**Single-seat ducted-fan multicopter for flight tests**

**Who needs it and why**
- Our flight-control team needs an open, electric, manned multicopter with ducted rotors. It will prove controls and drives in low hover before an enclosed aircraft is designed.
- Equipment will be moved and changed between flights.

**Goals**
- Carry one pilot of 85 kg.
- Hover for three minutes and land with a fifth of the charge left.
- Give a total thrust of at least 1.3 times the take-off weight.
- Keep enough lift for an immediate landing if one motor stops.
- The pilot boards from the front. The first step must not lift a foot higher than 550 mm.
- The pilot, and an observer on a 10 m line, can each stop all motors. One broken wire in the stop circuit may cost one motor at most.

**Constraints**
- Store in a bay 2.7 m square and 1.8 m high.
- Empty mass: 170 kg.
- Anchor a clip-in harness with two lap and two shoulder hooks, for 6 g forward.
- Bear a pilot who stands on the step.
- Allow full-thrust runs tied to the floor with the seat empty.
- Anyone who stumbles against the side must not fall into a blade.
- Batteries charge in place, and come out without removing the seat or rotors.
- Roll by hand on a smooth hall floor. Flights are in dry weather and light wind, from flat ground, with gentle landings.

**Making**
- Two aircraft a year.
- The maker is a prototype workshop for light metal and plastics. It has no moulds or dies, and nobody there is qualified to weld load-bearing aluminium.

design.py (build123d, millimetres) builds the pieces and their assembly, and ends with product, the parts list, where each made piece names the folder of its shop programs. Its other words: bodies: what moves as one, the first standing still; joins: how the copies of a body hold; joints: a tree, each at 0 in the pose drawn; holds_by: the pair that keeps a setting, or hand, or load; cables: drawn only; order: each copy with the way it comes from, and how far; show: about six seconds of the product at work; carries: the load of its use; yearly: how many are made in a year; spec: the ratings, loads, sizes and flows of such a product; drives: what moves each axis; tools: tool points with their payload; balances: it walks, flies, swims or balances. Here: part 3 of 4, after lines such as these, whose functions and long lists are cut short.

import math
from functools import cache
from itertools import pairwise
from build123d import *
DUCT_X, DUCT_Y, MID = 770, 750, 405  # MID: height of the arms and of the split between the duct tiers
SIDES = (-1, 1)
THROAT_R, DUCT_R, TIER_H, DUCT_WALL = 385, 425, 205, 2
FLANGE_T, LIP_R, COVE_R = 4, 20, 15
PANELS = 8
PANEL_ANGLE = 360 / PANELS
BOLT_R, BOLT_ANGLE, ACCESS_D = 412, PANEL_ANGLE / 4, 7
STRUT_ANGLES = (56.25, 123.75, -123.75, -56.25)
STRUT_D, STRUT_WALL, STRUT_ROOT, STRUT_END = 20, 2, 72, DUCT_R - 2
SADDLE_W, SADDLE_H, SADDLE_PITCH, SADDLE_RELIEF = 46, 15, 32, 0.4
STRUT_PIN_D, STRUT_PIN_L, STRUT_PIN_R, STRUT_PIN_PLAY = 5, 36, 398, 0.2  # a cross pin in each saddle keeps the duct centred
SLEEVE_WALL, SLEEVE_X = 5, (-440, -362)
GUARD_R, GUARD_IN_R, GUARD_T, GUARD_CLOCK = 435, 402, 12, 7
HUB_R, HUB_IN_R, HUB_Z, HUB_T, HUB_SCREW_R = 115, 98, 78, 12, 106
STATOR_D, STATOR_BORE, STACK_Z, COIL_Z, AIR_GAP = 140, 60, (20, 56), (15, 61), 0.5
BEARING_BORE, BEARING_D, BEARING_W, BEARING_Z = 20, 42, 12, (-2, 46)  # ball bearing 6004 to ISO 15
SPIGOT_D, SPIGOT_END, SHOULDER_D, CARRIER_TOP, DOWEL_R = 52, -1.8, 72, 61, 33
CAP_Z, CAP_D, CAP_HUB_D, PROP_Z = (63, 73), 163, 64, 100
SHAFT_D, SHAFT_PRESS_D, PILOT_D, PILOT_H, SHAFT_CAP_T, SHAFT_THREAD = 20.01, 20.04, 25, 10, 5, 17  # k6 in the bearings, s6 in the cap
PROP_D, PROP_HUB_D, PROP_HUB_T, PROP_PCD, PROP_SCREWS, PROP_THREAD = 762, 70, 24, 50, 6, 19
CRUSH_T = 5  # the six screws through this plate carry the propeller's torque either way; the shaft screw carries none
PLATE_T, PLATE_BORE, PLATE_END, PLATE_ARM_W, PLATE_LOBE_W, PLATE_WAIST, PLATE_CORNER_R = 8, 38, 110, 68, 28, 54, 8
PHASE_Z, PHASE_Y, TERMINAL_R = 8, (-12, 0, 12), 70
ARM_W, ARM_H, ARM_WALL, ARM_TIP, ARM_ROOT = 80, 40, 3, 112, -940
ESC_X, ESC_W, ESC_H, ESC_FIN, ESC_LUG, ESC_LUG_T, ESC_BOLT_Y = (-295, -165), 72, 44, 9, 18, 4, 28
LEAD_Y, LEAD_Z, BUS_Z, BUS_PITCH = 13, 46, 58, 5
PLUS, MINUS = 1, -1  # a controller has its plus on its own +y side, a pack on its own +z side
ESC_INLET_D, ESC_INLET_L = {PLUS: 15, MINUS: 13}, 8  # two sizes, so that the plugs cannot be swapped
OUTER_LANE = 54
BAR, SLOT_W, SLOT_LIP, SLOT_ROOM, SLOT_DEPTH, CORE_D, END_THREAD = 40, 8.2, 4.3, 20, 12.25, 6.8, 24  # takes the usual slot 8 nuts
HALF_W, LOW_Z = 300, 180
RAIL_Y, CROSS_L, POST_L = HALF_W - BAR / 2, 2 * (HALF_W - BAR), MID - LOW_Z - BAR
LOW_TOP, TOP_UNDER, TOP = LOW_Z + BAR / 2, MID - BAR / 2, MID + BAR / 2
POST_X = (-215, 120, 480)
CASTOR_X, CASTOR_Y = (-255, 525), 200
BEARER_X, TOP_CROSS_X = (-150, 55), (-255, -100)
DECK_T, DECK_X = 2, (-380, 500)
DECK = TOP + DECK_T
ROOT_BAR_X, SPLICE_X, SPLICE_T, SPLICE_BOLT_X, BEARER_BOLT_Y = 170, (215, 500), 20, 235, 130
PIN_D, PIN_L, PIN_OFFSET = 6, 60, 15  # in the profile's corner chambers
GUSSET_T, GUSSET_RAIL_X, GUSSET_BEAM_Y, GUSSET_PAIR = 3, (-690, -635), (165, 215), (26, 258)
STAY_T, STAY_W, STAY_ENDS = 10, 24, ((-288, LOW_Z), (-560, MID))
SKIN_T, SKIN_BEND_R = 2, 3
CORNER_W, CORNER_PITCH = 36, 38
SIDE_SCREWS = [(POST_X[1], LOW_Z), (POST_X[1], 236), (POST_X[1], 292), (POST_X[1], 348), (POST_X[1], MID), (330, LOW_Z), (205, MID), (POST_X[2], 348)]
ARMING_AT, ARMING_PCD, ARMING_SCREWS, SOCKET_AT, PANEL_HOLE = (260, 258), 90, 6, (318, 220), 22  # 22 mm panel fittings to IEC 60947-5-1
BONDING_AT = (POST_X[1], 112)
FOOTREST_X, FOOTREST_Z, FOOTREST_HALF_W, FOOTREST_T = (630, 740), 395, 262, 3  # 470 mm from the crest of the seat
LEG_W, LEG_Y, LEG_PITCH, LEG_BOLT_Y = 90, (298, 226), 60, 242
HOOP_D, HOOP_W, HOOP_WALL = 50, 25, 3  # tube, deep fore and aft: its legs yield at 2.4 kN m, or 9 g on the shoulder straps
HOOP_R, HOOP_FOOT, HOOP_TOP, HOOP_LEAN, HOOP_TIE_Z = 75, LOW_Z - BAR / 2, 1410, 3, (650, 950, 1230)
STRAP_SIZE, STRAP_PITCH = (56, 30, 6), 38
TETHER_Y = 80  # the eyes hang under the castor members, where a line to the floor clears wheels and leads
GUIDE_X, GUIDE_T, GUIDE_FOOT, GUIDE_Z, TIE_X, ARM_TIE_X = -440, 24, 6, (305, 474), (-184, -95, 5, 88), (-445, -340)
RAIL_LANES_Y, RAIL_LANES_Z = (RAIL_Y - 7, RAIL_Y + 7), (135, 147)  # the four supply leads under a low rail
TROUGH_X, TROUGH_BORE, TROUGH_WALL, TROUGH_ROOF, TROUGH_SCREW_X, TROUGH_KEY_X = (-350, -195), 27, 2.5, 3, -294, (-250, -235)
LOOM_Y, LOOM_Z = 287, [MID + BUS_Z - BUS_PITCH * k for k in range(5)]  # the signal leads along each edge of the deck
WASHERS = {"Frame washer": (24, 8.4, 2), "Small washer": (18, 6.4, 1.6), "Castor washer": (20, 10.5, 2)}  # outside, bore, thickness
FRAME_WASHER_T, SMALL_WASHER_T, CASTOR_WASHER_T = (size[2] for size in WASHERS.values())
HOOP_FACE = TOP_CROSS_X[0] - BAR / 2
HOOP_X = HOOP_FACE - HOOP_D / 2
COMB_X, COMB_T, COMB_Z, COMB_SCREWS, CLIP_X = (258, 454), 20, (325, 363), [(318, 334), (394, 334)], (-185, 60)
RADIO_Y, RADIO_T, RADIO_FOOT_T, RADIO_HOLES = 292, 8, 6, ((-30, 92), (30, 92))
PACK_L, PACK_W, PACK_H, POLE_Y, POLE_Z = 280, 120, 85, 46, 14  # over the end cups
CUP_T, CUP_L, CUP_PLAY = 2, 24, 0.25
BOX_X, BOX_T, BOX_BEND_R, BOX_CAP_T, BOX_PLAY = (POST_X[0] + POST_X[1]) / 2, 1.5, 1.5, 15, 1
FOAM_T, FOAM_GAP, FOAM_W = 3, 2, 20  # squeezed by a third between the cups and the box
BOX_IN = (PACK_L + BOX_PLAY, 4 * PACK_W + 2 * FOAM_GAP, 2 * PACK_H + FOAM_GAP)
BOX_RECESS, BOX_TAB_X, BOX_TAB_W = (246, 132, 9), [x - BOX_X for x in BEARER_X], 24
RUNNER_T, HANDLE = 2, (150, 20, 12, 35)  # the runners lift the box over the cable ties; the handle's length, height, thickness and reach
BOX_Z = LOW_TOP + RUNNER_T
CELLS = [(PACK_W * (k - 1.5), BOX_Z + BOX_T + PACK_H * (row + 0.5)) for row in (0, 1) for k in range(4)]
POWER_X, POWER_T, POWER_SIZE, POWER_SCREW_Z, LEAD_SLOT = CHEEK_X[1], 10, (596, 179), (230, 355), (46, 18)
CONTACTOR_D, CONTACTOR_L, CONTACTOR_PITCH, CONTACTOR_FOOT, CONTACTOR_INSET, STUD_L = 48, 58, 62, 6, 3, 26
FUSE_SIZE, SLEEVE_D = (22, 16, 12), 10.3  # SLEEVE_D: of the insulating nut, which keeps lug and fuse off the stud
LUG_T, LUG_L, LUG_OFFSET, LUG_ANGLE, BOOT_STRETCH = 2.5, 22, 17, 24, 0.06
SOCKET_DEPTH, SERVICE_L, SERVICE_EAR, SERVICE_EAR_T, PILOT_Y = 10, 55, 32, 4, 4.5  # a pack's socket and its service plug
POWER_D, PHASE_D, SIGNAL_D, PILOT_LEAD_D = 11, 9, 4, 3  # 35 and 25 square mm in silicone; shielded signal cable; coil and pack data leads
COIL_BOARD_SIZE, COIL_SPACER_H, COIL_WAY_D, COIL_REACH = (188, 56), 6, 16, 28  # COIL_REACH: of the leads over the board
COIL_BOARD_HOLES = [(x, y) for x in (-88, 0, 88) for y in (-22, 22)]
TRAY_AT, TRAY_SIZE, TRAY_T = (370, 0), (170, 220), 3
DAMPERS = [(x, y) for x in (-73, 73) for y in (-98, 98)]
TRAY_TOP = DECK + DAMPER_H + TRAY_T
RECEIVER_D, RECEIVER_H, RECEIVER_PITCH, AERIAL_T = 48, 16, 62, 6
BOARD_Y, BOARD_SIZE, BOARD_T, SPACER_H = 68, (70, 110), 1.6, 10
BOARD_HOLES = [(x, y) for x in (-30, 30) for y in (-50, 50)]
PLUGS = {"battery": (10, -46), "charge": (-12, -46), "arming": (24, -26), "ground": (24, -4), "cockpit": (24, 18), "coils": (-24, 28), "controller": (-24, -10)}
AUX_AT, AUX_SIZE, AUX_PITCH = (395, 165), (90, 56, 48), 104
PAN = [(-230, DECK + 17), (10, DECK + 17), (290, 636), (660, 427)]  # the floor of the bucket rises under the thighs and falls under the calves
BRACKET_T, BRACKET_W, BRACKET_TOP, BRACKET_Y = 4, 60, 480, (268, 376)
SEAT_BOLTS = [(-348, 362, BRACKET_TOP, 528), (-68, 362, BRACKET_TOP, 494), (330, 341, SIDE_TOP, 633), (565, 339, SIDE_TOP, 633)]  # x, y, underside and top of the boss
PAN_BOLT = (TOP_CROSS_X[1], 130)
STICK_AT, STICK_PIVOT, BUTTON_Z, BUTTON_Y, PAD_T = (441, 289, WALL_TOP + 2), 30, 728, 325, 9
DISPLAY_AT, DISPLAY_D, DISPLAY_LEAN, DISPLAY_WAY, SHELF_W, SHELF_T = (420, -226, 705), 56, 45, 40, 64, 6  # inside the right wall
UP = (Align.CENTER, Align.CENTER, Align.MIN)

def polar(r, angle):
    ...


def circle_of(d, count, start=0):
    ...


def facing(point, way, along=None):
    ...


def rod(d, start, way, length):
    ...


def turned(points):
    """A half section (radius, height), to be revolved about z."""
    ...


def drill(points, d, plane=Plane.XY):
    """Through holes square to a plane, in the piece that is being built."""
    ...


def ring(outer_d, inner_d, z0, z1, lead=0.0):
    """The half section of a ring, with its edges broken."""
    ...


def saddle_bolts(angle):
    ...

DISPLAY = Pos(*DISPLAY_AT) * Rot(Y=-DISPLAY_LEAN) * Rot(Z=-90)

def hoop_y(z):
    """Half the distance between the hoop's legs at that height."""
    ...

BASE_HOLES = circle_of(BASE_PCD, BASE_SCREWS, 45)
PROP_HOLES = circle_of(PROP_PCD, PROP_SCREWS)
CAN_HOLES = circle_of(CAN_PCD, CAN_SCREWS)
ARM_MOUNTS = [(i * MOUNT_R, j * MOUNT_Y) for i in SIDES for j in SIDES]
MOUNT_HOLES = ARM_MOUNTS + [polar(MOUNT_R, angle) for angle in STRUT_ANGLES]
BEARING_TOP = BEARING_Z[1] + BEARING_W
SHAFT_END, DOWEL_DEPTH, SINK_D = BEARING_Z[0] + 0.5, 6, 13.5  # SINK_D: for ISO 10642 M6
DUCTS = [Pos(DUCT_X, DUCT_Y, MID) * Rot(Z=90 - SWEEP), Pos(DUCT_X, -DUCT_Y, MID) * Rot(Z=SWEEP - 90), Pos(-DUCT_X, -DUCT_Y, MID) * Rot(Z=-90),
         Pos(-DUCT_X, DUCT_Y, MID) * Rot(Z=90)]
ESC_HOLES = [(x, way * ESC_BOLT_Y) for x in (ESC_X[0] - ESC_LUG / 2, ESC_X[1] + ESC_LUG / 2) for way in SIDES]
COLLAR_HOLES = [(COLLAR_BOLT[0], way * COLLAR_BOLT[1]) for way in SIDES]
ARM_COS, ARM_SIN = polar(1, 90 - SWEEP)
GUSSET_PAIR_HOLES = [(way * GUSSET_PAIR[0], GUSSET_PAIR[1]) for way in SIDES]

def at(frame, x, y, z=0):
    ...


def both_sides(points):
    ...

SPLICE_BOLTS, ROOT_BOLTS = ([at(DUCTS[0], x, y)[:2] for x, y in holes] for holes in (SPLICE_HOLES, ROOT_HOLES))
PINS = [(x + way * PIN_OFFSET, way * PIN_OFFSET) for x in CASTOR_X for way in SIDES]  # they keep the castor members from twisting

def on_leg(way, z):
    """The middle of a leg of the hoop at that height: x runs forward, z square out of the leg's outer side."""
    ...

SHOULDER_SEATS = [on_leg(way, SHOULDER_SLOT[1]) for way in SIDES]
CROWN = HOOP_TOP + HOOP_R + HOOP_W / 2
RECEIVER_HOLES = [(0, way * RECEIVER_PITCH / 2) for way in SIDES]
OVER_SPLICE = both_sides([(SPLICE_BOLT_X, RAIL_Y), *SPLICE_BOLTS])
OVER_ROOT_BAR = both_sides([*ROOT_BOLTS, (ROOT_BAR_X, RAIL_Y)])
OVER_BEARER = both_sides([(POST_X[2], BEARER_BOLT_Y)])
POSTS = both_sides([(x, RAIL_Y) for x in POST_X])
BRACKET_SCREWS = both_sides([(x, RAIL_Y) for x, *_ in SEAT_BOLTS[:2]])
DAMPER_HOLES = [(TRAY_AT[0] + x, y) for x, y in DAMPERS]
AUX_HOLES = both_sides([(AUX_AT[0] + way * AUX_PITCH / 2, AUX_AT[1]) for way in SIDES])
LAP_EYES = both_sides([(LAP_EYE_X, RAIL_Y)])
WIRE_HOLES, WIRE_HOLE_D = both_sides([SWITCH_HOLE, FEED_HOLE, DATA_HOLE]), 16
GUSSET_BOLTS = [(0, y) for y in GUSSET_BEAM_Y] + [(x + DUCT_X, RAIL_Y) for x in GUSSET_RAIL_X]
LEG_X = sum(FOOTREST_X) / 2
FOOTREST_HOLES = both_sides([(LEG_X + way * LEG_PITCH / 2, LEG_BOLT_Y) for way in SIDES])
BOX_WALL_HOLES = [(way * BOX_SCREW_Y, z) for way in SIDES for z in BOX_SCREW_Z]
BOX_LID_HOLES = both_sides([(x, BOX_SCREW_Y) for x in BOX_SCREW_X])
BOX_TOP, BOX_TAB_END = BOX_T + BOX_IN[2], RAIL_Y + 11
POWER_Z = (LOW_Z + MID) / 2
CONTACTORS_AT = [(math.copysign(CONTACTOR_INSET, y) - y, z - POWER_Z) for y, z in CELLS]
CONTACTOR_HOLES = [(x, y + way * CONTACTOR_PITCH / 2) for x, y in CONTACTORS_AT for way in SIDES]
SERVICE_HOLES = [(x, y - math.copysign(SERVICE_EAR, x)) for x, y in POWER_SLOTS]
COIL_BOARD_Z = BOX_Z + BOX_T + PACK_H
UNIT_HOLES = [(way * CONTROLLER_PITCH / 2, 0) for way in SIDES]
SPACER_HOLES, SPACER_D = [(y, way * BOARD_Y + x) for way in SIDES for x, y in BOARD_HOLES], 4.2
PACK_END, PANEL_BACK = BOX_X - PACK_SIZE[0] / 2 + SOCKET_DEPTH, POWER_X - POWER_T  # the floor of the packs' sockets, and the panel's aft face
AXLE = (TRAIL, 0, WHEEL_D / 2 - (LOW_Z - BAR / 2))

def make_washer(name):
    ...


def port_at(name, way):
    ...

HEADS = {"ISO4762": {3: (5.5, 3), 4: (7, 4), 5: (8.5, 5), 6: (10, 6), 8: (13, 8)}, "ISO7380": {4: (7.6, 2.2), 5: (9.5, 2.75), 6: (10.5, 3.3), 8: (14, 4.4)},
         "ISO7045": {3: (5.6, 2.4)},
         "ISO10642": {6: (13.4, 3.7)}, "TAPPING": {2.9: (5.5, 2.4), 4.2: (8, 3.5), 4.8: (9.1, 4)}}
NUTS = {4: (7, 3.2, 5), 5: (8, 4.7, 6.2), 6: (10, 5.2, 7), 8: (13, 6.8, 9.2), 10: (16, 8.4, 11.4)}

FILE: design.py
def make_screw(name):
    kind, size = name.split()
    d, length = map(float, size.lstrip("M").split("x"))
    across, high = HEADS[kind][d]
    r, top = across / 2, 0 if kind == "ISO10642" else high
    head = {"ISO4762": [(d / 2, 0), (r, 0), (r, 0.9 * high), (0.9 * r, high)],
            "ISO10642": [(d / 2, -high), (r, 0)]}.get(kind, [(d / 2, 0), (r, 0), (r, 0.2 * high), (0.8 * r, 0.65 * high), (0.45 * r, high)])
    tip = [(0.5, -length), (d / 2, 0.8 * d - length)] if kind == "TAPPING" else [(d / 2 - 0.5, -length), (d / 2, 0.5 - length)]
    with BuildPart() as screw:
        revolve(turned([(0, -length), *tip, *head, (0, top)]), Axis.Z)
        with BuildSketch(Plane.XY.offset(top)):
            RegularPolygon(0.36 * r, 6)
        extrude(amount=-high / 2, mode=Mode.SUBTRACT)
    return screw.part


def make_lock_nut(name):
    d = int(name.split("M")[1])
    flats, high, crown = NUTS[d]
    with BuildPart() as nut:
        with BuildSketch():
            RegularPolygon(flats / 2, 6, major_radius=False)
        extrude(amount=high)
        Cylinder(0.45 * flats, crown, align=UP)
        drill([(0, 0)], d)
    return nut.part


def make_dowel(d, length):
    with BuildPart() as dowel:
        Cylinder(d / 2, length, align=UP)
    return dowel.part


def make_board_spacer():
    with BuildPart() as spacer:
        revolve(ring(SPACER_D, 3, 0, SPACER_H), Axis.Z)
    return spacer.part


def make_coil_spacer():
    with BuildPart() as spacer:
        with BuildSketch():
            RegularPolygon(2.5, 6, major_radius=False)
        extrude(amount=COIL_SPACER_H)
        add(rod(3, (0, 0, 0), (0, 0, -1), 6))
        add(rod(3, (0, 0, COIL_SPACER_H), (0, 0, -1), COIL_SPACER_H - 1), mode=Mode.SUBTRACT)
    return spacer.part


# ---- Where the copies stand
HOME, FLIP = Location(), Rot(X=180)
X, Y, Z = (1, 0, 0), (0, 1, 0), (0, 0, 1)
AFT, RIGHT, DOWN = (-1, 0, 0), (0, -1, 0), (0, 0, -1)
CORNERS = ["front left", "front right", "rear right", "rear left"]
ROTORS = [f"{corner} {level}" for corner in CORNERS for level in ("upper", "lower")]
SPIN = [-1, 1, 1, -1, -1, 1, 1, -1]  # +1: anticlockwise from above
BLADE_AT = [20, 65, 52, 10, 75, 30, 40, 85]
LEVELS = [duct * turn for duct in DUCTS for turn in (HOME, FLIP)]
MOTORS = [level * Pos(Z=ARM_H / 2 + PLATE_T) for level in LEVELS]
SPUN = [motor * Rot(Z=(angle - DUCTS[k // 2].orientation.Z) * (-1) ** k) for k, (motor, angle) in enumerate(zip(MOTORS, BLADE_AT))]
PROPS = [spun * Pos(Z=PROP_Z + PROP_HUB_T / 2) * (FLIP if k % 2 else HOME) for k, spun in enumerate(SPUN)]
GUARDS = [duct * Pos(Z=TIER_H) * Rot(Z=way * GUARD_CLOCK) for duct, way in zip(DUCTS, (-1, -1, -1, 1))]
SECTORS = [guard * Rot(Z=PANEL_ANGLE * k) for guard in GUARDS for k in range(PANELS)]
UPPER_TIER = [("Upper panel", 0), ("Upper strut panel left", 1), ("Upper panel", 2), ("Shoulder panel left", 3), ("Arch panel", 4), ("Shoulder panel right", 5),
              ("Upper panel", 6), ("Upper strut panel right", 7)]
LOWER_TIER = [("Lower panel", 0.5), ("Lower strut panel left", 1.5), ("Lower strut panel right", 2.5), ("Notch panel left", 3.5), ("Notch panel right", 4.5),
              ("Lower strut panel left", 5.5), ("Lower strut panel right", 6.5), ("Lower panel", 7.5)]
FLANGE_HOLES = [polar(BOLT_R, way * angle) for way in SIDES for angle in (BOLT_ANGLE * (2 * k + 1) for k in range(PANELS - 1)) if angle not in STRUT_ANGLES]
SADDLE_HOLES = [point for angle in STRUT_ANGLES for point in saddle_bolts(angle)]
CASTORS = [Pos(x, way * CASTOR_Y, LOW_Z - BAR / 2) for x in CASTOR_X for way in SIDES]
STICKS = [Pos(STICK_AT[0], way * STICK_AT[1], STICK_AT[2]) for way in SIDES]
BOX, TRAY = Pos(BOX_X, 0, BOX_Z), Pos(*TRAY_AT, TRAY_TOP)
PACKS = [Pos(BOX_X, y, z) * (HOME if y > 0 else FLIP) for y, z in CELLS]
POWER = facing((POWER_X, 0, POWER_Z), AFT, RIGHT)
CONTACTORS = [POWER * Pos(x, y, POWER_T) * Rot(Z=0 if x < 0 else 180) for x, y in CONTACTORS_AT]
SERVICE_PLUGS = [pack * Pos(PANEL_BACK - BOX_X, POLE_Y) for pack in PACKS]
COIL_BOARD = facing((POWER_X + COIL_SPACER_H, 0, COIL_BOARD_Z), X, Y)
HOOP = Pos(X=HOOP_X)
SHOULDERS, RECEIVER = [HOOP * seat for seat in SHOULDER_SEATS], HOOP * Pos(Z=CROWN + AERIAL_T)
RADIO_FOOT = Pos(-DUCT_X, 0, TOP + GUSSET_T)
RADIO = RADIO_FOOT * facing((0, -RADIO_Y, RADIO_HOLES[0][1]), Y, X)
ARMING = facing((ARMING_AT[0], -HALF_W, ARMING_AT[1]), RIGHT, X)
SOCKET, CHARGE_SOCKET = (facing((SOCKET_AT[0], way * (HALF_W + SKIN_T), SOCKET_AT[1]), (0, way, 0), X) for way in SIDES)
BUTTON = facing((STICK_AT[0], -BUTTON_Y, BUTTON_Z), RIGHT, X)
BOARDS = {way: TRAY * Pos(0, way * BOARD_Y, SPACER_H - TRAY_T) * Rot(Z=90 * way) for way in SIDES}
ACROSS, STAY_SLOPE = Rot(Z=90), math.degrees(math.atan2(STAY_ENDS[1][1] - STAY_ENDS[0][1], STAY_ENDS[0][0] - STAY_ENDS[1][0]))

# Screws into slot nuts: what they fix, the member, the place on its face, the face's normal, the slot's way, the grip
SLOT_FIXINGS = []
for rail, way in enumerate(SIDES, 1):
    low, top, out = f"Low rail-{rail}", f"Top rail-{rail}", (0, way, 0)
    for x, z in SIDE_SCREWS:
        host = {LOW_Z: low, MID: top}.get(z) or f"Post-{3 * rail - 2 + POST_X.index(x)}"
        SLOT_FIXINGS.append(("side", host, (x, way * HALF_W, z), out, Z if "Post" in host else X, SKIN_T))
    for host, z, step in ((low, LOW_Z, CORNER_PITCH), (top, MID, -CORNER_PITCH)):
        SLOT_FIXINGS += [("corner", host, (POST_X[0], way * HALF_W, z), out, X, SKIN_T),
                         ("corner", f"Post-{3 * rail - 2}", (POST_X[0], way * HALF_W, z + step), out, Z, SKIN_T)]
    SLOT_FIXINGS += [("leg", low, (LEG_X + end * LEG_PITCH / 2, way * RAIL_Y, LOW_TOP), Z, X, FOOTREST_T) for end in SIDES]
    SLOT_FIXINGS.append(("trough", low, (TROUGH_SCREW_X, way * RAIL_Y, LOW_Z - BAR / 2), DOWN, X, TROUGH_ROOF))
    SLOT_FIXINGS += [("battery", low, (BOX_X + x, way * RAIL_Y, LOW_TOP), Z, X, RUNNER_T + BOX_T) for x in BOX_TAB_X]
    SLOT_FIXINGS += [("bracket", top, (x, way * RAIL_Y, TOP), Z, X, DECK_T + BRACKET_T) for x, *_ in SEAT_BOLTS[:2]]
    SLOT_FIXINGS.append(("guide", top, (GUIDE_X, way * HALF_W, MID), out, X, GUIDE_FOOT + SMALL_WASHER_T))
    SLOT_FIXINGS += [("panel", f"Post-{3 * rail - 2}", (POWER_X, way * RAIL_Y, z), AFT, Z, POWER_T + SMALL_WASHER_T) for z in POWER_SCREW_Z]
    SLOT_FIXINGS.append(("pan", "Cross member-4", (PAN_BOLT[0], way * PAN_BOLT[1], TOP), Z, Y, PAN[0][1] + SMALL_WASHER_T - TOP))
    SLOT_FIXINGS += [("hoop", host, (HOOP_FACE, way * hoop_y(z) + end * STRAP_PITCH / 2, z), AFT, Y, HOOP_D + STRAP_SIZE[2])
                     for host, z in (("Castor member-1", LOW_Z), ("Cross member-3", MID)) for end in SIDES]
SLOT_SCREWS = {"Plate screw": ("side", "leg", "trough", "battery"), "Corner screw": ("corner",), "Bracket screw": ("bracket", "guide"),
               "Panel screw": ("panel",), "Pan screw": ("pan",), "Hoop screw": ("hoop",)}


def heads(frames, points, z):
    return [frame * Pos(x, y, z) for frame in frames for x, y in points]


def below(frames, points, z):
    return [place * FLIP for place in heads(frames, points, z)]


def outside(points, y):
    """On both sides of the frame, facing outward."""
    return [facing((x, way * y, z), (0, way, 0)) for x, z in points for way in SIDES]


def raised(frames, z):
    return heads(frames, [(0, 0)], z)


MEMBER_SEATS = outside([*((x, LOW_Z) for x in BEARER_X), (TOP_CROSS_X[1], MID)], HALF_W) + below([HOME], POSTS, LOW_Z - BAR / 2)
ARM_NUT_SEATS = below([HOME], OVER_SPLICE + OVER_BEARER, TOP_UNDER) + below([HOME], OVER_ROOT_BAR, TOP_UNDER - BAR)
TETHERS = both_sides([(x, TETHER_Y) for x in CASTOR_X])
EYE_SEATS, TETHER_BOLT_SEATS = below([HOME], TETHERS, LOW_Z - BAR / 2), heads([HOME], TETHERS, LOW_TOP)
STAY_SEATS, STAY_PINS = outside(STAY_ENDS[1:], HALF_W), outside(STAY_ENDS, HALF_W - BAR - STAY_T)
STAY_NUT_SEATS = [place * FLIP for place in STAY_PINS]
LAP_SEATS, SHOULDER_BOLT_SEATS = below([HOME], LAP_EYES, TOP_UNDER), raised(SHOULDERS, HOOP_W / 2)
FUSE_STUDS, LOAD_STUDS = (heads(CONTACTORS, [(0, way * POLE_Z)], CONTACTOR_L) for way in SIDES)
FUSE_LUGS = [stud * Pos(Z=FUSE_SIZE[2]) * Rot(Z=LUG_ANGLE) for stud in FUSE_STUDS]
LOAD_LUGS = [stud * Rot(Z=-LUG_ANGLE) for stud in LOAD_STUDS]
CUPS_X = (PACK_L - CUP_L) / 2
TAIL_BOLTS, TAIL_PAIRS = (both_sides([(x - DUCT_X, y) for x, y in points]) for points in (GUSSET_BOLTS, GUSSET_PAIR_HOLES))
SEAT_PLACES = [(x, way * y, under, top) for x, y, under, top in SEAT_BOLTS for way in SIDES]
SEAT_SECTIONS = [f"{name} {side}" for name in ("Tail", "Hip", "Thigh", "Knee", "Lower back", "Upper back") for side in ("right", "left")] + ["Headrest"]
PLACES = {
    "Low rail": [Pos(0, way * RAIL_Y, LOW_Z) for way in SIDES],
    "Top rail": [Pos(0, way * RAIL_Y, MID) for way in SIDES],
    "Post": [facing((x, y, LOW_TOP), X, Z) for x, y in POSTS],
    "Cross member": [Pos(x, 0, z) * ACROSS for xs, z in ((BEARER_X, LOW_Z), (TOP_CROSS_X, MID)) for x in xs],
    "Castor member": [Pos(x, 0, LOW_Z) * ACROSS for x in CASTOR_X],
    "Front bearer": [Pos(POST_X[2], 0, MID) * ACROSS],
    "Root bar": [Pos(ROOT_BAR_X, 0, MID - BAR) * ACROSS],
    "Splice bar": [Pos(0, way * RAIL_Y, DECK + SPLICE_T / 2) for way in SIDES],
    "Frame screw": [*outside([*((x, LOW_Z) for x in CASTOR_X), (TOP_CROSS_X[0], MID)], HALF_W + SKIN_T),
                    *heads([HOME], both_sides([(x, RAIL_Y) for x in POST_X[:2]]), DECK)],
    "Member screw": raised(MEMBER_SEATS, FRAME_WASHER_T),
    "Frame washer": MEMBER_SEATS + ARM_NUT_SEATS + EYE_SEATS + TETHER_BOLT_SEATS + LAP_SEATS + SHOULDER_BOLT_SEATS,
    "Frame pin": outside([(x, LOW_Z + z) for x, z in PINS], HALF_W - PIN_L),
    "Slot nut": [facing(point, normal, along) for _, _, point, normal, along, _ in SLOT_FIXINGS],
    **{name: [facing(point, normal) * Pos(Z=grip) for use, _, point, normal, _, grip in SLOT_FIXINGS if use in uses] for name, uses in SLOT_SCREWS.items()},
    "Small washer": [*STAY_SEATS, *STAY_NUT_SEATS,
                     *(facing(point, normal) * Pos(Z=grip - SMALL_WASHER_T)
                       for use, _, point, normal, _, grip in SLOT_FIXINGS if use in ("pan", "guide", "panel"))],
    "Front arm left": DUCTS[:1],
    "Front arm right": DUCTS[1:2],
    "Small bush": heads(DUCTS, ARM_MOUNTS + COLLAR_HOLES + ESC_HOLES, ARM_WALL - ARM_H / 2) + heads([HOME], TAIL_PAIRS, TOP_UNDER + ARM_WALL),
    "Large bush": heads([HOME], both_sides(SPLICE_BOLTS + ROOT_BOLTS) + both_sides([(-DUCT_X, y) for y in GUSSET_BEAM_Y]), TOP_UNDER + ARM_WALL),
    "Beam bush": [facing((-DUCT_X + ARM_W / 2 - ARM_WALL, way * RAIL_Y, MID), AFT) for way in SIDES],
    "Arm plug": [duct * facing((x, 0, 0), way, Y) for x, way, ducts in ((ARM_TIP, X, DUCTS), (ARM_ROOT, AFT, DUCTS[:2])) for duct in ducts],
    "Arm tie": [duct * Pos(X=x) for duct in DUCTS for x in ARM_TIE_X],
    "Rear beam": [Pos(-DUCT_X, 0, MID) * ACROSS],
    "Beam screw": [facing((-DUCT_X - ARM_W / 2, way * RAIL_Y, MID), AFT) for way in SIDES],
    "Deck": [Pos(Z=TOP)],
    "Gusset": [Pos(-DUCT_X, 0, z) * turn for z in (TOP + GUSSET_T / 2, TOP_UNDER - GUSSET_T / 2) for turn in (FLIP, HOME)],
    "Splice bolt": heads([HOME], OVER_SPLICE + both_sides([(POST_X[2], RAIL_Y)]), DECK + SPLICE_T),
    "Root bolt": heads([HOME], OVER_ROOT_BAR, DECK),
    "Arm nut": raised(ARM_NUT_SEATS, FRAME_WASHER_T),
    "Joint bolt": heads([HOME], OVER_BEARER, DECK) + heads([HOME], TAIL_BOLTS, TOP + GUSSET_T),
    "Joint nut": below([HOME], TAIL_BOLTS, TOP_UNDER - GUSSET_T),
    "Gusset bolt": [Pos(x, y, TOP + GUSSET_T + RADIO_FOOT_T * (y < 0)) for x, y in TAIL_PAIRS],
    "Gusset nut": below([HOME], TAIL_PAIRS, TOP_UNDER - GUSSET_T),

    "Tail stay": [Pos((STAY_ENDS[0][0] + STAY_ENDS[1][0]) / 2, way * (HALF_W - BAR - STAY_T / 2), POWER_Z) * Rot(Y=STAY_SLOPE) * Rot(X=90) for way in SIDES],
    "Stay bolt": outside(STAY_ENDS[:1], HALF_W + SKIN_T) + raised(STAY_SEATS, SMALL_WASHER_T),
    "Stay pin": STAY_PINS,
    "Stay nut": raised(STAY_NUT_SEATS, SMALL_WASHER_T),
    "Corner plate": [facing((POST_X[0], way * HALF_W, z), (0, way, 0), X) for z in (LOW_Z + CORNER_PITCH / 2, MID - CORNER_PITCH / 2) for way in SIDES],
    "Bonding screw": outside([BONDING_AT], HALF_W + SKIN_T)[:1],
    "Bonding nut": [outside([BONDING_AT], HALF_W)[0] * FLIP],
    "Lead trough": [Pos(0, way * RAIL_Y, LOW_Z - BAR / 2) for way in SIDES],
    "Cheek": [Pos(Y=way * (HALF_W + SKIN_T / 2)) * Rot(X=90) for way in SIDES],
    "Side plate right": [HOME],
    "Side plate left": [HOME],
    "Lead comb right": [HOME],
    "Lead comb left": [HOME],
    "Comb screw": outside(COMB_SCREWS, HALF_W + SKIN_T),
    "Lead clip": [Pos(x, way * LOOM_Y, DECK) * Rot(Z=90 - 90 * way) for way in SIDES for x in CLIP_X],
    "Footrest leg": [Pos(X=LEG_X) * Rot(Z=angle) for angle in (180, 0)],
    "Footrest": [Pos(Z=FOOTREST_Z)],
    "Footrest bolt": heads([HOME], FOOTREST_HOLES, FOOTREST_Z + FOOTREST_T),
    "Footrest nut": below([HOME], FOOTREST_HOLES, FOOTREST_Z - FOOTREST_T),
    "Hoop": [HOOP],
    "Hoop strap": [facing((HOOP_FACE - HOOP_D, way * hoop_y(z), z), AFT, Y) for z in (LOW_Z, MID) for way in SIDES],
    "Hoop bush": raised(SHOULDERS, HOOP_WALL - HOOP_W / 2),
    "Hoop plug": [facing((HOOP_X, way * hoop_y(HOOP_FOOT), HOOP_FOOT), (0, *polar(1, way * HOOP_LEAN - 90)), X) for way in SIDES],
    "Hoop tie": [HOOP * on_leg(1, z) * ACROSS for z in HOOP_TIE_Z],
    "Belt eye": heads([HOME], LAP_EYES, DECK) + below(SHOULDERS, [(0, 0)], -HOOP_W / 2),
    "Lap bolt": raised(LAP_SEATS, FRAME_WASHER_T),
    "Shoulder bolt": raised(SHOULDER_BOLT_SEATS, FRAME_WASHER_T),
    "Aerial saddle": [HOOP * Pos(Z=CROWN)],
    "Receiver screw": heads([RECEIVER], RECEIVER_HOLES, 3),
    "Seat bracket": [Pos(X=x) * Rot(Z=0 if y > 0 else 180) for x, y in BRACKET_SCREWS],
    "Cable guide": [Pos(X=GUIDE_X) * Rot(Z=angle) for angle in (180, 0)],
    "Rail tie": [Pos(x, way * RAIL_Y, LOW_Z) * Rot(Z=90 + 90 * way) for way in SIDES for x in TIE_X],
    "Grommet": heads([HOME], WIRE_HOLES, TOP),
    "Tether eye": raised(EYE_SEATS, FRAME_WASHER_T),
    "Tether bolt": raised(TETHER_BOLT_SEATS, FRAME_WASHER_T),
    "Castor stem": CASTORS,
    "Castor fork": CASTORS,
    "Castor wheel": [castor * Pos(*AXLE) * Rot(X=90) for castor in CASTORS],
    "Castor washer": raised(CASTORS, BAR),
    "Castor nut": raised(CASTORS, BAR + CASTOR_WASHER_T),
    "Battery tray": [BOX],
    "Battery lid": [BOX * Pos(Z=BOX_TOP)],
    "Battery end": [BOX],
    "Handle end": [BOX],
    "Box runner": [Pos(x, 0, LOW_TOP) * Rot(Z=angle) for x in BEARER_X for angle in (180, 0)],
    "Battery pack": PACKS,
    "Pack cup": [pack * turn * Pos(X=-PACK_L / 2) for pack in PACKS for turn in (HOME, Rot(Z=180))],
    "Lid foam": heads([BOX], [(way * CUPS_X, 0) for way in SIDES], BOX_TOP - FOAM_T),
    "End foam": [BOX * facing((x, way * BOX_IN[1] / 2, BOX_T + PACK_H), (0, -way, 0), X) for way in SIDES for x in (-CUPS_X, CUPS_X)],
    "Box screw": [BOX * facing((way * (BOX_IN[0] / 2 + BOX_T), y, z), (way, 0, 0)) for way in SIDES for y, z in BOX_WALL_HOLES]
        + heads([BOX], BOX_LID_HOLES, BOX_TOP + BOX_T),
    "Power panel": [POWER],
    "Contactor": CONTACTORS,
    "Contactor screw": heads([POWER], CONTACTOR_HOLES, POWER_T + CONTACTOR_FOOT),
    "Fuse": FUSE_STUDS,
    "Fuse lug": FUSE_LUGS,
    "Insulating nut": raised(FUSE_LUGS, LUG_T),
    "Cable lug": LOAD_LUGS,
    "Terminal nut": raised(LOAD_LUGS, LUG_T),
    "Terminal cap": raised(CONTACTORS, CONTACTOR_L),
    "Service plug": SERVICE_PLUGS,
    "Service screw": heads([POWER], SERVICE_HOLES, POWER_T + SERVICE_EAR_T),
    "Coil spacer": heads([COIL_BOARD], COIL_BOARD_HOLES, -COIL_SPACER_H),
    "Coil board": [COIL_BOARD],
    "Coil screw": heads([COIL_BOARD], COIL_BOARD_HOLES, BOARD_T),
    "Damper": heads([HOME], DAMPER_HOLES, DECK),
    "Avionics tray": [TRAY * Pos(Z=-TRAY_T)],
    "Tray screw": heads([TRAY], DAMPERS, 0),
    "Deck screw": heads([HOME], AUX_HOLES, DECK + 3),
    "Deck nut": below([HOME], DAMPER_HOLES + AUX_HOLES, TOP),
    "Flight controller": [TRAY],
    "Satellite receiver": [RECEIVER],
    "Board spacer": heads([TRAY], SPACER_HOLES, -TRAY_T),
    "Interlock board": list(BOARDS.values()),
    "Unit screw": heads([TRAY], UNIT_HOLES, 3) + heads(BOARDS.values(), BOARD_HOLES, BOARD_T),
    "Avionics battery": heads([HOME], both_sides([AUX_AT]), DECK),
    "Radio bracket": [RADIO_FOOT],
    "Radio": [RADIO],
    "Radio screw": [RADIO_FOOT * facing((x, -RADIO_Y - RADIO_T, z), RIGHT) for x, z in RADIO_HOLES],
    "Arming switch": [ARMING],
    "Switch screw": heads([ARMING], circle_of(ARMING_PCD, ARMING_SCREWS), SKIN_T),
    "Ground socket": [SOCKET],
    "Charge socket": [CHARGE_SOCKET],
    "Display": [DISPLAY],
    "Bridging plug": [SOCKET],
    "Cut-off button": [BUTTON],
    "Stick base": STICKS,
    "Stick grip": [stick * Pos(Z=STICK_PIVOT) for stick in STICKS],
    "Panel nut": [place for units, panel in (((SOCKET, CHARGE_SOCKET), SKIN_T), ((BUTTON, *STICKS), PAD_T), ((DISPLAY,), SHELF_T))
                  for place in below(units, [(0, 0)], -panel)],
    **{name: [HOME] for name in SEAT_SECTIONS},
    "Seat bolt": [Pos(x, y, under - (BRACKET_T if x < 0 else SKIN_T)) * FLIP for x, y, under, _ in SEAT_PLACES[2:]],
    "Tail bolt": [Pos(x, y, under - BRACKET_T) * FLIP for x, y, under, _ in SEAT_PLACES[:2]],
    "Seat nut": [Pos(x, y, top) for x, y, _, top in SEAT_PLACES],
    "Motor plate": MOTORS,
    "Stator carrier": MOTORS,
    "Base screw": below(MOTORS, BASE_HOLES, -PLATE_T),
    "Stator dowel": heads(MOTORS, [(DOWEL_R, 0)], STACK_Z[0] - DOWEL_DEPTH + 0.5),
    "Stator": MOTORS,
    "Bearing outer ring": [motor * Pos(Z=z) for motor in MOTORS for z in BEARING_Z],
    "Bearing inner ring": [motor * Pos(Z=z) for motor in MOTORS for z in BEARING_Z],
    "Bearing shim": raised(MOTORS, BEARING_TOP),
    "Outer spacer": raised(MOTORS, BEARING_Z[0] + BEARING_W),
    "Inner spacer": raised(MOTORS, BEARING_Z[0] + BEARING_W),
    "Motor shaft": SPUN,
    "Shaft cap": raised(SPUN, BEARING_Z[0] - SHAFT_CAP_T),
    "Shaft screw": below(SPUN, [(0, 0)], BEARING_Z[0] - SHAFT_CAP_T),
    "Rotor cap": SPUN,
    "Magnet ring": SPUN,
    "Ring screw": heads(SPUN, CAN_HOLES, CAP_Z[1]),
    "Propeller CCW": [place for place, way in zip(PROPS, SPIN) if way > 0],
    "Propeller CW": [place for place, way in zip(PROPS, SPIN) if way < 0],
    "Crush plate": raised(SPUN, PROP_Z + PROP_HUB_T),
    "Propeller screw": heads(SPUN, PROP_HOLES, PROP_Z + PROP_HUB_T + CRUSH_T),
    "Mount bolt": heads(DUCTS, MOUNT_HOLES, ARM_H / 2 + PLATE_T),
    "Mount nut": below(DUCTS, MOUNT_HOLES, -ARM_H / 2 - PLATE_T),
    "Strut block": [duct * Rot(Z=angle) for duct in DUCTS for angle in STRUT_ANGLES],
    "Strut": [duct * Rot(Z=angle) for duct in DUCTS for angle in STRUT_ANGLES],
    "Strut plug": [duct * Rot(Z=angle) * facing((STRUT_END, 0, 0), X) for duct in DUCTS for angle in STRUT_ANGLES],
    "Strut pin": [duct * Rot(Z=angle) * facing((STRUT_PIN_R, -STRUT_PIN_L / 2, 0), Y) for duct in DUCTS for angle in STRUT_ANGLES],
    "Speed controller": LEVELS,
    "Controller bolt": heads(DUCTS, ESC_HOLES, ARM_H / 2 + ESC_LUG_T),
    "Controller nut": below(DUCTS, ESC_HOLES, -ARM_H / 2 - ESC_LUG_T),
    "Collar left": DUCTS,
    "Collar right": DUCTS,
    "Collar bolt": heads(DUCTS, COLLAR_HOLES, ARM_H / 2 + SLEEVE_WALL),
    "Collar nut": below(DUCTS, COLLAR_HOLES, -ARM_H / 2 - SLEEVE_WALL),
    **{name: [duct * Rot(Z=PANEL_ANGLE * k) * turn for duct in DUCTS for other, k in tier if other == name]
       for tier, turn in ((UPPER_TIER, HOME), (LOWER_TIER, FLIP)) for name, _ in tier},
    "Flange bolt": below(DUCTS, FLANGE_HOLES, -FLANGE_T),
    "Flange nut": heads(DUCTS, FLANGE_HOLES, FLANGE_T),
    "Saddle bolt": heads(DUCTS, SADDLE_HOLES, SADDLE_H),
    "Saddle nut": below(DUCTS, SADDLE_HOLES, -SADDLE_H),
    "Guard sector": SECTORS,
    "Guard hub": raised(GUARDS, HUB_Z),
    "Rim screw": heads(SECTORS, [(BOLT_R, 0)], GUARD_T),
    "Hub screw": heads(SECTORS, [(HUB_SCREW_R, 0)], HUB_Z + HUB_T),
}
SCREWS = {"Frame screw": "ISO7380 M8x60", "Member screw": "ISO7380 M8x60", "Splice bolt": "ISO4762 M8x80", "Root bolt": "ISO4762 M8x100",
          "Stay bolt": "ISO7380 M6x65", "Corner screw": "ISO7380 M6x12", "Bonding screw": "ISO7380 M5x10", "Footrest bolt": "ISO7380 M6x16",
          "Panel screw": "ISO7380 M6x20", "Comb screw": "TAPPING 4.2x16", "Deck screw": "ISO7380 M4x12",
          "Plate screw": "ISO7380 M6x12", "Bracket screw": "ISO7380 M6x16", "Pan screw": "ISO7380 M6x30", "Hoop screw": "ISO4762 M6x65",
          "Beam screw": "ISO4762 M8x100", "Lap bolt": "ISO7380 M8x55", "Shoulder bolt": "ISO7380 M8x35", "Receiver screw": "TAPPING 2.9x9.5",
          "Joint bolt": "ISO4762 M8x60", "Gusset bolt": "ISO4762 M5x60", "Box screw": "TAPPING 4.2x16", "Contactor screw": "ISO4762 M5x16",
          "Service screw": "ISO4762 M5x12", "Tray screw": "ISO7380 M4x8", "Unit screw": "ISO7045 M3x6", "Coil screw": "ISO7045 M3x6",
          "Radio screw": "ISO7380 M4x16", "Switch screw": "ISO7380 M5x10", "Seat bolt": "ISO4762 M6x35", "Tail bolt": "ISO4762 M6x70",
          "Base screw": "ISO10642 M6x20", "Shaft screw": "ISO10642 M6x20", "Ring screw": "ISO4762 M3x12",
          "Propeller screw": "ISO4762 M6x45", "Mount bolt": "ISO4762 M6x65", "Controller bolt": "ISO4762 M5x60", "Collar bolt": "ISO4762 M6x60",
          "Flange bolt": "ISO4762 M5x30", "Saddle bolt": "ISO4762 M5x40",
          "Rim screw": "TAPPING 4.8x25", "Hub screw": "TAPPING 4.8x25", "Tether bolt": "ISO7380 M8x55"}
NUT_USES = {4: ("Deck nut",), 5: ("Gusset nut", "Controller nut", "Flange nut", "Saddle nut", "Bonding nut"),
            6: ("Stay nut", "Seat nut", "Mount nut", "Collar nut", "Footrest nut"), 8: ("Arm nut", "Joint nut", "Terminal nut"), 10: ("Castor nut",)}
LOCK_NUTS = {name: f"ISO10511 M{d}" for d, names in NUT_USES.items() for name in names}


def placed(name, piece):
    return [place * piece for place in PLACES[name]]


def screws(name):
    return placed(name, make_screw(SCREWS[name]))


def washers(name):
    return placed(name, make_washer(name))


def nuts(name):
    return placed(name, make_lock_nut(LOCK_NUTS[name]))


# ---- Joins and order of assembly
def every(*names):
    return [f"{name}-{k + 1}" for name in names for k in range(len(PLACES[name]))]


def share(k, parts, *names):
    """The copies that belong to the k-th of so many like groups."""
    return [copy for name in names for n in [len(PLACES[name]) // parts] for copy in every(name)[k * n:(k + 1) * n]]


def tier_ring(k, tier):
    spare = {name: iter(share(k, 4, name)) for name, _ in tier}
    return [next(spare[name]) for name, _ in tier]


def propeller(k):
    return f"Propeller {'CCW' if SPIN[k] > 0 else 'CW'}-{SPIN[:k + 1].count(SPIN[k])}"


def way_of(frame, way):
    return tuple((Vector(at(frame, *way)) - frame.position).normalized())


def put(copies, way, travel):
    return {"put": [copies] if isinstance(copies, str) else copies, "from": way, "travel": travel}


def place_of(copy):
    name, number = copy.rsplit("-", 1)
    return PLACES[name][int(number) - 1]


def layers(copies):
    """The washers that lie under these copies, if there are any, and then the copies."""
    under = [washer for washer in every(*WASHERS) if any(0 < (place_of(washer).position - place_of(copy).position).length < 3 for copy in copies)]
    return [under, copies] if under else [copies]


def driven(copies, travel):
    """Steps that bring screws, nuts and the like in along their own axes."""
    ways = {}
    for k, layer in enumerate(layers(copies)):
        for copy in layer:
            ways.setdefault((k, tuple(round(v, 6) + 0.0 for v in way_of(place_of(copy), Z))), []).append(copy)
    return [put(some, way, travel) for (_, way), some in ways.items()]


def from_aside(copies, lift, way, travel):
    """Steps for screws or nuts under an overhang: they come in sideways, and then along their axes."""
    return [{"put": layer, "path": [tuple(lift * v for v in way_of(place_of(copies[0]), Z)), tuple(travel * v for v in way)]} for layer in layers(copies)]


def group(name, first, steps, way, travel):
    return [{"group": name, "steps": [{"put": [first]}, *steps]}, put("@" + name, way, travel)]


def with_nuts(host, way, travel):
    """A member with its slot nuts slid in from one end."""
    fixings = [(f"Slot nut-{k + 1}", row[4]) for k, row in enumerate(SLOT_FIXINGS) if row[1] == host]
    if not fixings:
        return [put(host, way, travel)]
    return group(host + " with nuts", host, [put([nut for nut, _ in fixings], fixings[0][1], 1200)], way, travel)


def used_for(use):
    name = next(name for name, uses in SLOT_SCREWS.items() if use in uses)
    return [copy for copy, row in zip(every(name), (row for row in SLOT_FIXINGS if row[0] in SLOT_SCREWS[name])) if row[0] == use]


def slot_screws(use):
    return driven(used_for(use), 40)


def frame_steps():
    member_screws, arm_nuts = every("Member screw"), every("Arm nut")
    lane = {way: [nut for nut in arm_nuts if int(place_of(nut).position.Y / (HALF_W - BAR)) == way] for way in (-1, 0, 1)}  # under a rail, or between them
    return [
        {"put": ["Cross member-1"]}, *with_nuts("Low rail-1", RIGHT, 60), put("Cross member-2", Z, 60),
        *with_nuts("Castor member-1", Z, 60), put("Castor member-2", Z, 60), *with_nuts("Low rail-2", Y, 60),
        *driven(member_screws[:4] + every("Frame pin", "Tether bolt"), 70), *driven(every("Tether eye"), 20), put(every("Box runner"), Z, 20),
        *(put(share(k, 4, "Castor stem", "Castor fork", "Castor wheel"), DOWN, 70) for k in range(4)), *driven(every("Castor nut"), 30),
        *(step for post in every("Post") for step in with_nuts(post, Z, 50)),
        *(step for member in every("Top rail") + every("Cross member")[2:] for step in with_nuts(member, Z, 60)), *driven(member_screws[4:], 70),
        put("Root bar-1", RIGHT, 640), put("Front bearer-1", Z, 60), put(every("Front arm left", "Front arm right"), Z, 60), put("Rear beam-1", AFT, 50),
        *driven(every("Small bush", "Large bush", "Beam bush"), 90), *driven(every("Arm plug"), 15), *driven(every("Beam screw"), 110),
        put("Deck-1", Z, 40), put(every("Splice bar"), Z, 30), put(every("Gusset")[:2], Z, 30), put(every("Gusset")[2:], DOWN, 30),
        *driven(every("Frame screw")[6:] + every("Splice bolt", "Root bolt", "Joint bolt"), 110), *driven(every("Joint nut"), 25),
        *driven(lane[0], 260), *from_aside(lane[-1], 40, RIGHT, 120), *from_aside(lane[1], 40, Y, 120),
    ]


def hoop_steps():
    """The hoop is fitted out on the bench, and then clamped to the frame."""
    steps = [*driven(every("Hoop bush"), 30), *driven(every("Shoulder bolt"), 45), *driven(every("Belt eye")[2:], 15), *driven(every("Hoop plug"), 15),
             put("Aerial saddle-1", Z, 30), put("Satellite receiver-1", Z, 20), *driven(every("Receiver screw"), 20)]
    return [*group("hoop", "Hoop-1", steps, Z, 300), put(every("Hoop strap"), AFT, 20), *driven(used_for("hoop"), 70),
            {"put": every("Hoop tie"), "in_place": "tied"}]


def power_steps():
    names = ("Coil spacer", "Coil board", "Coil screw", "Contactor", "Contactor screw", "Fuse", "Fuse lug", "Insulating nut", "Cable lug", "Terminal nut",
             "Terminal cap")
    return [put("Power panel-1", RIGHT, 640), *slot_screws("panel"), *(step for name in names for step in driven(every(name), 90))]


def fitting_steps():
    fittings = {-1: [put("Arming switch-1", Y, 30), *driven(every("Switch screw", "Bonding screw"), 20), *driven(every("Bonding nut"), 20),
                     put("Ground socket-1", RIGHT, 40), put("Panel nut-1", Y, 40), put("Bridging plug-1", RIGHT, 20)],
                1: [put("Charge socket-1", Y, 40), put("Panel nut-2", RIGHT, 40)]}
    steps = [*group("radio", "Radio bracket-1", [put("Radio-1", Y, 30), *driven(every("Radio screw"), 20)], Z, 30), *driven(every("Gusset bolt"), 160),
             *driven(every("Gusset nut"), 25)]
    for k, (side, way, duct) in enumerate((("right", -1, DUCTS[1]), ("left", 1, DUCTS[0]))):
        out, inward = (0, way, 0), (0, -way, 0)
        comb = [put(f"Lead comb {side}-1", inward, 30), *driven(every("Comb screw")[k::2], 20)]
        steps += [put(f"Cable guide-{k + 1}", out, 160), {"put": [f"Tail stay-{k + 1}"], "path": [(-300, 0, -300)]}, put(every("Stay pin")[k::2], out, 60),
                  put([f"Cheek-{k + 1}", *every("Corner plate")[k::2]], out, 30),
                  *driven(every("Stay bolt")[k::2], 70), *from_aside(every("Stay nut")[k::2], 15, (-1, 0, -1), 300),
                  *from_aside([f"Lap bolt-{k + 1}"], 60, out, 120),
                  {"group": f"{side} side", "steps": [{"put": [f"Side plate {side}-1"]}, *comb, *fittings[way]]},
                  {"put": [f"@{side} side"], "path": [(0, (COMB_T + 5) * way, 0), tuple(800 * v for v in way_of(duct, X))]}]
    return [*steps, *driven(every("Frame screw")[:6], 70), *slot_screws("side"), *slot_screws("corner"), *slot_screws("guide"),
            put(every("Lead trough"), DOWN, 30), *slot_screws("trough"), put(every("Footrest leg"), Z, 30), *slot_screws("leg"), put("Footrest-1", Z, 30),
            *driven(every("Footrest bolt"), 25), *driven(every("Footrest nut"), 25), *driven(every("Belt eye")[:2], 15),
            put(every("Seat bracket", "Lead clip", "Grommet"), Z, 30), *slot_screws("bracket"), {"put": every("Rail tie"), "in_place": "tied"}]


def avionics_steps():
    tray = [put(every("Board spacer"), DOWN, 15), put(every("Flight controller", "Interlock board"), Z, 40), *driven(every("Unit screw"), 40)]
    return [*driven(every("Damper", "Avionics battery"), 20), *driven(every("Deck screw"), 60), *driven(every("Deck nut"), 300),
            *group("avionics", "Avionics tray-1", tray, Z, 60), *driven(every("Tray screw"), 60)]


def battery_steps():
    """The box goes in last, on its runners from the left, and then the service plugs; it comes out the same way."""
    box, screws, plugs = [], used_for("battery"), every("Service plug")
    for k, pack in enumerate(every("Battery pack")):
        box += group(f"pack {k + 1}", pack, [put(cup, way, 30) for cup, way in zip(share(k, 8, "Pack cup"), (AFT, X))], Z, 180)
    for k, (end, out, inward) in enumerate((("Battery end-1", RIGHT, Y), ("Handle end-1", Y, RIGHT))):
        box += group(f"end {k + 1}", end, [put(share(k, 2, "End foam"), inward, 10)], out, 50)
    box += [*group("lid", "Battery lid-1", [put(every("Lid foam"), DOWN, 10)], Z, 20), *driven(every("Box screw"), 25)]
    return [*group("battery", "Battery tray-1", box, Y, 1500), *from_aside(screws[:2], 20, RIGHT, 900), *from_aside(screws[2:], 20, Y, 900),
            {"put": plugs[4::3], "path": [(-130, 0, 0), (0, 0, -400)]}, put(plugs[:4] + plugs[5:7], AFT, 130),
            *driven(every("Service screw"), 70)]


def seat_steps():
    ways = [X, X, X, Z, Z]
    right, left = every(*SEAT_SECTIONS[0:12:2]), every(*SEAT_SECTIONS[1:12:2])
    steps = [put(copy, way, 30) for copy, way in zip(right[1:], ways)]
    steps += group("left half", left[0], [put(copy, way, 30) for copy, way in zip(left[1:], ways)], Y, 30)
    steps += [put("Headrest-1", Z, 30), *(put(share(k, 2, "Stick base", "Stick grip"), Z, 30) for k in range(2)), put(every("Panel nut")[3:5], DOWN, 150)]
    steps += [put("Cut-off button-1", RIGHT, 40), {"put": ["Panel nut-3"], "path": [(0, 18, 0), (0, 0, -130)]}, *driven(every("Display"), 30),
              *from_aside(["Panel nut-6"], 20, X, 250)]
    return [*group("seat", right[0], steps, Z, 1150), *slot_screws("pan"), *driven(every("Seat bolt", "Tail bolt"), 75), *driven(every("Seat nut"), 30)]


def motor_steps(k):
    def own(*names):
        return share(k, 8, *names)

    up, down = way_of(MOTORS[k], Z), way_of(MOTORS[k], DOWN)
    outer, inner = own("Bearing outer ring"), own("Bearing inner ring")
    rotor = group(f"rotor {k + 1}", own("Rotor cap")[0], [put(own("Motor shaft"), up, 115), put(own("Magnet ring"), down, 80),
                                                          *driven(own("Ring screw"), 20)], up, 75)
    steps = [put(own("Stator dowel"), up, 50), put(own("Stator"), up, 65), put(own("Bearing shim"), down, 65), put([outer[1], inner[1]], down, 65),
             put(own("Outer spacer", "Inner spacer"), down, 55), put([outer[0], inner[0]], down, 20),
             *rotor, put(own("Shaft cap"), down, 10), *driven(own("Shaft screw"), 25), put(own("Motor plate"), down, 15), *driven(own("Base screw"), 25)]
    return group(f"motor {k + 1}", own("Stator carrier")[0], steps, up, 40)


def duct_steps(k):
    def own(*names):
        return share(k, 4, *names)

    def glued(name, tier, way):
        """Two half rings, each panel pushed onto the pegs of the one before."""
        panels = tier_ring(k, tier)
        seams = [way_of(DUCTS[k], (*polar(1, PANEL_ANGLE * (n - 0.5) + 90), 0)) for _, n in tier]
        first, second = ([put(panels[n], seams[n], 30) for n in range(start + 1, start + PANELS // 2)] for start in (0, PANELS // 2))
        return group(f"{name} {k + 1}", panels[0], [*first, *group(f"half {name} {k + 1}", panels[PANELS // 2], second, seams[PANELS // 2], 30)], way, 260)

    bolts, lock_nuts = own("Mount bolt"), own("Mount nut")
    steps = [*motor_steps(2 * k), *driven(bolts[:4], 110), *motor_steps(2 * k + 1), *driven(lock_nuts[:4], 25)]
    for n, angle in enumerate(STRUT_ANGLES, 4 * k):
        socket, strut, pin, plug = share(n, 16, "Strut block", "Strut", "Strut pin", "Strut plug")
        out = way_of(DUCTS[k], (*polar(1, angle), 0))
        steps += group(f"strut {n + 1}", socket, [put(strut, out, 50), *driven([pin], 40), put(plug, out, 15)], out, 50)
    steps += [*driven(bolts[4:], 110), *driven(lock_nuts[4:], 25),
              *driven(own("Speed controller"), 40), *driven(own("Controller bolt"), 70), *driven(own("Controller nut"), 25)]
    steps += [{"put": own(name), "path": [tuple(40 * v for v in way_of(DUCTS[k], X)), tuple(60 * v for v in way_of(DUCTS[k], way))]}
              for name, way in (("Collar left", Y), ("Collar right", RIGHT))]
    steps += [*driven(own("Collar bolt"), 70), *driven(own("Collar nut"), 25), {"put": own("Arm tie"), "in_place": "tied"},
              *glued("lower tier", LOWER_TIER, DOWN), *glued("upper tier", UPPER_TIER, Z)]
    steps += [*driven(own("Flange bolt", "Saddle bolt"), 45), *driven(own("Flange nut"), 30)]
    for n, angle in enumerate(STRUT_ANGLES):
        steps += from_aside(share(4 * k + n, 16, "Saddle nut"), 20, way_of(DUCTS[k], (*polar(1, angle), 0)), 28)
    for n in (2 * k, 2 * k + 1):
        steps += [put(propeller(n), way_of(MOTORS[n], Z), 110), *driven(share(n, 8, "Crush plate"), 20), *driven(share(n, 8, "Propeller screw"), 55)]
    return [*steps, *group(f"guard {k + 1}", own("Guard hub")[0], [*(put(copy, DOWN, 30) for copy in own("Guard sector")), *driven(own("Hub screw"), 30)], Z,
                           40), *driven(own("Rim screw"), 30)]


def joins():
    found = [[a, b, "glue"] for k in range(4) for tier in (UPPER_TIER, LOWER_TIER) for panels in [tier_ring(k, tier)] for a, b in pairwise(panels + panels[:1])]
    found += [[left, right, "glue"] for left, right in zip(every("Collar left"), every("Collar right"))]
    found += [[strut, socket, "glue"] for strut, socket in zip(every("Strut"), every("Strut block"))]
    found += [[pin, strut, "press"] for pin, strut in zip(every("Strut pin"), every("Strut"))]
    for k in range(8):
        carrier, stator, dowel, cap, shaft = share(k, 8, "Stator carrier", "Stator", "Stator dowel", "Rotor cap", "Motor shaft")
        found += [[stator, carrier, "glue"], [dowel, carrier, "press"], [shaft, cap, "press"],
                  *([race, shaft, "press"] for race in share(k, 8, "Bearing inner ring"))]
    seat = every(*SEAT_SECTIONS)
    seams = [(k, k + 1) for k in range(0, 12, 2)] + [(a + side, b + side) for a, b in ((0, 2), (2, 4), (4, 6), (0, 8), (2, 8), (8, 10))
                                                     for side in (0, 1)] + [(10, 12), (11, 12)]
    found += [[seat[a], seat[b], "glue"] for a, b in seams]
    found += [[spacer, "Avionics tray-1", "press"] for spacer in every("Board spacer")]
    found += [[pin, f"Low rail-{k % 2 + 1}", "press"] for k, pin in enumerate(every("Frame pin"))]
    found += [[pin, host, "press"] for pin, *hosts in zip(every("Stay pin"), every("Low rail", "Top rail"), every("Tail stay") * 2) for host in hosts]
    found += [[cap, contactor, "press"] for cap, contactor in zip(every("Terminal cap"), every("Contactor"))]
    found += [[runner, f"Cross member-{k // 2 + 1}", "glue"] for k, runner in enumerate(every("Box runner"))] + [["Aerial saddle-1", "Hoop-1", "glue"]]
    found += [[clip, "Deck-1", "glue"] for clip in every("Lead clip")] + [[foam, "Battery lid-1", "glue"] for foam in every("Lid foam")]
    found += [[foam, every("Battery end", "Handle end")[k // 2], "glue"] for k, foam in enumerate(every("End foam"))]
    arms = every("Front arm left", "Front arm right", "Rear beam", "Rear beam")
    found += [[plug, tube, "press"] for plug, tube in zip(every("Arm plug", "Strut plug", "Hoop plug"), arms + arms[:2] + every("Strut", "Hoop", "Hoop"))]
    tied = [arm for arm in arms for _ in ARM_TIE_X] + [rail for rail in every("Low rail") for _ in TIE_X] + ["Hoop-1"] * len(HOOP_TIE_Z)
    return found + [[tie, member, "tie"] for tie, member in zip(every("Arm tie", "Rail tie", "Hoop tie"), tied)]


# ---- Wiring
def lead(d, finish, points):
    """A cable along straights between these points, bent at each corner to a little over three diameters."""
    points = [Vector(p) for p in points]
    ways = [(b - a).normalized() for a, b in pairwise(points)]
    marks = [(points[0], ways[0])]
    for corner, (before, after) in zip(points[1:], pairwise(ways)):
        half, r = math.radians(before.get_angle(after)) / 2, 3.08 * d
        reach = r * math.tan(half)
        marks += [(corner - before * reach, before), (corner + (after - before).normalized() * (r / math.cos(half) - r), (before + after).normalized()),
                  (corner + after * reach, after)]
    marks.append((points[-1], ways[-1]))
    return {"d": d, "finish": finish, "through": [["frame", tuple(p), tuple(way)]
                                                  for k, (p, way) in enumerate(marks) if not k or (p - marks[k - 1][0]).length > 1]}


RED, BLACK, GREY = "#c0202a rubber", "black rubber", "#55585c rubber"
LOOP_X, TURN_X, TURN_PITCH = -375, -395, 15  # behind the power panel: the loops to the fuses, and where the leads to the nose turn
# The leads to the nose by side, level and pole: their turn, and their lane under the rail
FRONT_LEADS = {(-1, 0, PLUS): (1, 1, 1), (-1, 0, MINUS): (0, 0, 1), (-1, 1, PLUS): (2, 0, 0), (-1, 1, MINUS): (3, 1, 0),
               (1, 0, PLUS): (2, 0, 0), (1, 0, MINUS): (1, 1, 1), (1, 1, PLUS): (0, 0, 1), (1, 1, MINUS): (3, 1, 0)}
PACK_OF = [2, 3, 1, 0, 5, 4, 6, 7]  # for each rotor


def pack_pole(pack, pole):
    """Where a lead ends in the nose of a service plug."""
    return at(PACKS[pack], PACK_END - BOX_X, POLE_Y, pole * POLE_Z)


def supply_lead(k, pole):
    """From the k-th rotor's contactor (plus) or pack (minus) to that pole of its speed controller."""
    pack, duct, level = PACK_OF[k], DUCTS[k // 2], k % 2
    starts = {PLUS: at(LOAD_LUGS[pack], LUG_OFFSET, 0, LUG_L), MINUS: pack_pole(pack, MINUS)}
    ends = {way: at(LEVELS[k], ESC_X[0] - ESC_INLET_L, way * LEAD_Y, LEAD_Z) for way in starts}
    start, end = starts[pole], ends[pole]
    _, y0, z0 = start
    way = 1 if y0 > 0 else -1
    if "rear" in ROTORS[k]:  # the pair changes places on its way if the plus lane lies ahead of the minus lane
        y1 = starts[-pole][1] if ends[PLUS][0] > ends[MINUS][0] else y0
        swap = [(GUIDE_X - 25, y0, z0)] if y1 != y0 else []
        return [start, *swap, (GUIDE_X - 125, y1, z0), (-DUCT_X + 80, y1, end[2]), (end[0], y1, end[2]), end]
    turn, column, row = FRONT_LEADS[way, level, pole]  # under the low rail, up inside the side plate and out along the arm
    turn_x, lane_y, lane_z = TURN_X - TURN_PITCH * turn, way * RAIL_LANES_Y[column], RAIL_LANES_Z[row]
    aside = -pole * LEAD_Y if level else pole * OUTER_LANE
    x, y, z = at(duct, (RAIL_Y - 80 - DUCT_Y - way * aside * ARM_COS) / ARM_SIN, aside, -LEAD_Z)
    rise = [] if level else [at(duct, -512, aside, -LEAD_Z), at(duct, -512, aside, LEAD_Z), at(duct, -460, pole * LEAD_Y, LEAD_Z)]
    return [start, (turn_x, y0, z0), (turn_x, lane_y, lane_z), (x, lane_y, lane_z), (x, y, lane_z), (x, y, z), *rise, end]


def power_leads():
    leads = [lead(POWER_D, finish, supply_lead(k, pole)) for k in range(len(ROTORS)) for pole, finish in ((PLUS, RED), (MINUS, BLACK))]
    for pack, fuse in enumerate(FUSE_LUGS):
        start, end = pack_pole(pack, PLUS), at(fuse, LUG_OFFSET, 0, LUG_L)
        leads.append(lead(POWER_D, RED, [start, (LOOP_X, *start[1:]), (LOOP_X, *end[1:]), end]))
    phase_z = ARM_H / 2 + PLATE_T + PHASE_Z
    return leads + [lead(PHASE_D, RED, [at(level, ESC_X[1] + 8, y, phase_z), at(level, -TERMINAL_R, y, phase_z)]) for level in LEVELS for y in PHASE_Y]

# How high each lead runs over the avionics tray, on the right and on the left
OVER_TRAY = {"rear upper": (490, 495), "rear lower": (490, 495), "aerial": (490, 495), "packs": (490, 500), "coils": (515, 490), "front upper": (490, 490),
             "front lower": (520, 490), "supply": (490, 490), "stick": (495, 490), "display": (495, 495), "battery": (490, 490), "charge": (490, 490),
             "arming": (490, 505), "ground": (495, 495), "cockpit": (490, 495)}
LOOM = ["rear upper", "rear lower", "aerial", "packs", "coils"]  # from the top


def over_tray(name, way):
    return OVER_TRAY[name][SIDES.index(way)]


def port(name, way):
    """A socket of the flight controller, and the point over it."""
    x, y, z = at(TRAY, *port_at(name, way))
    return [(x, y, z), (x, y, over_tray(name, way))]


def plug(name, way, run=None):
    """The same on an interlock board."""
    x, y, z = at(BOARDS[way], *PLUGS[name], BOARD_T)
    return [(x, y, z), (x, y, over_tray(run or name, way))]


def loom(name, way, x):
    """From the tray to the edge of the deck, and along it as far as x."""
    z = LOOM_Z[LOOM.index(name)]
    return [*(plug if name in PLUGS else port)(name, way), (ROOT_BAR_X + 20, way * LOOM_Y, z), (x, way * LOOM_Y, z)]
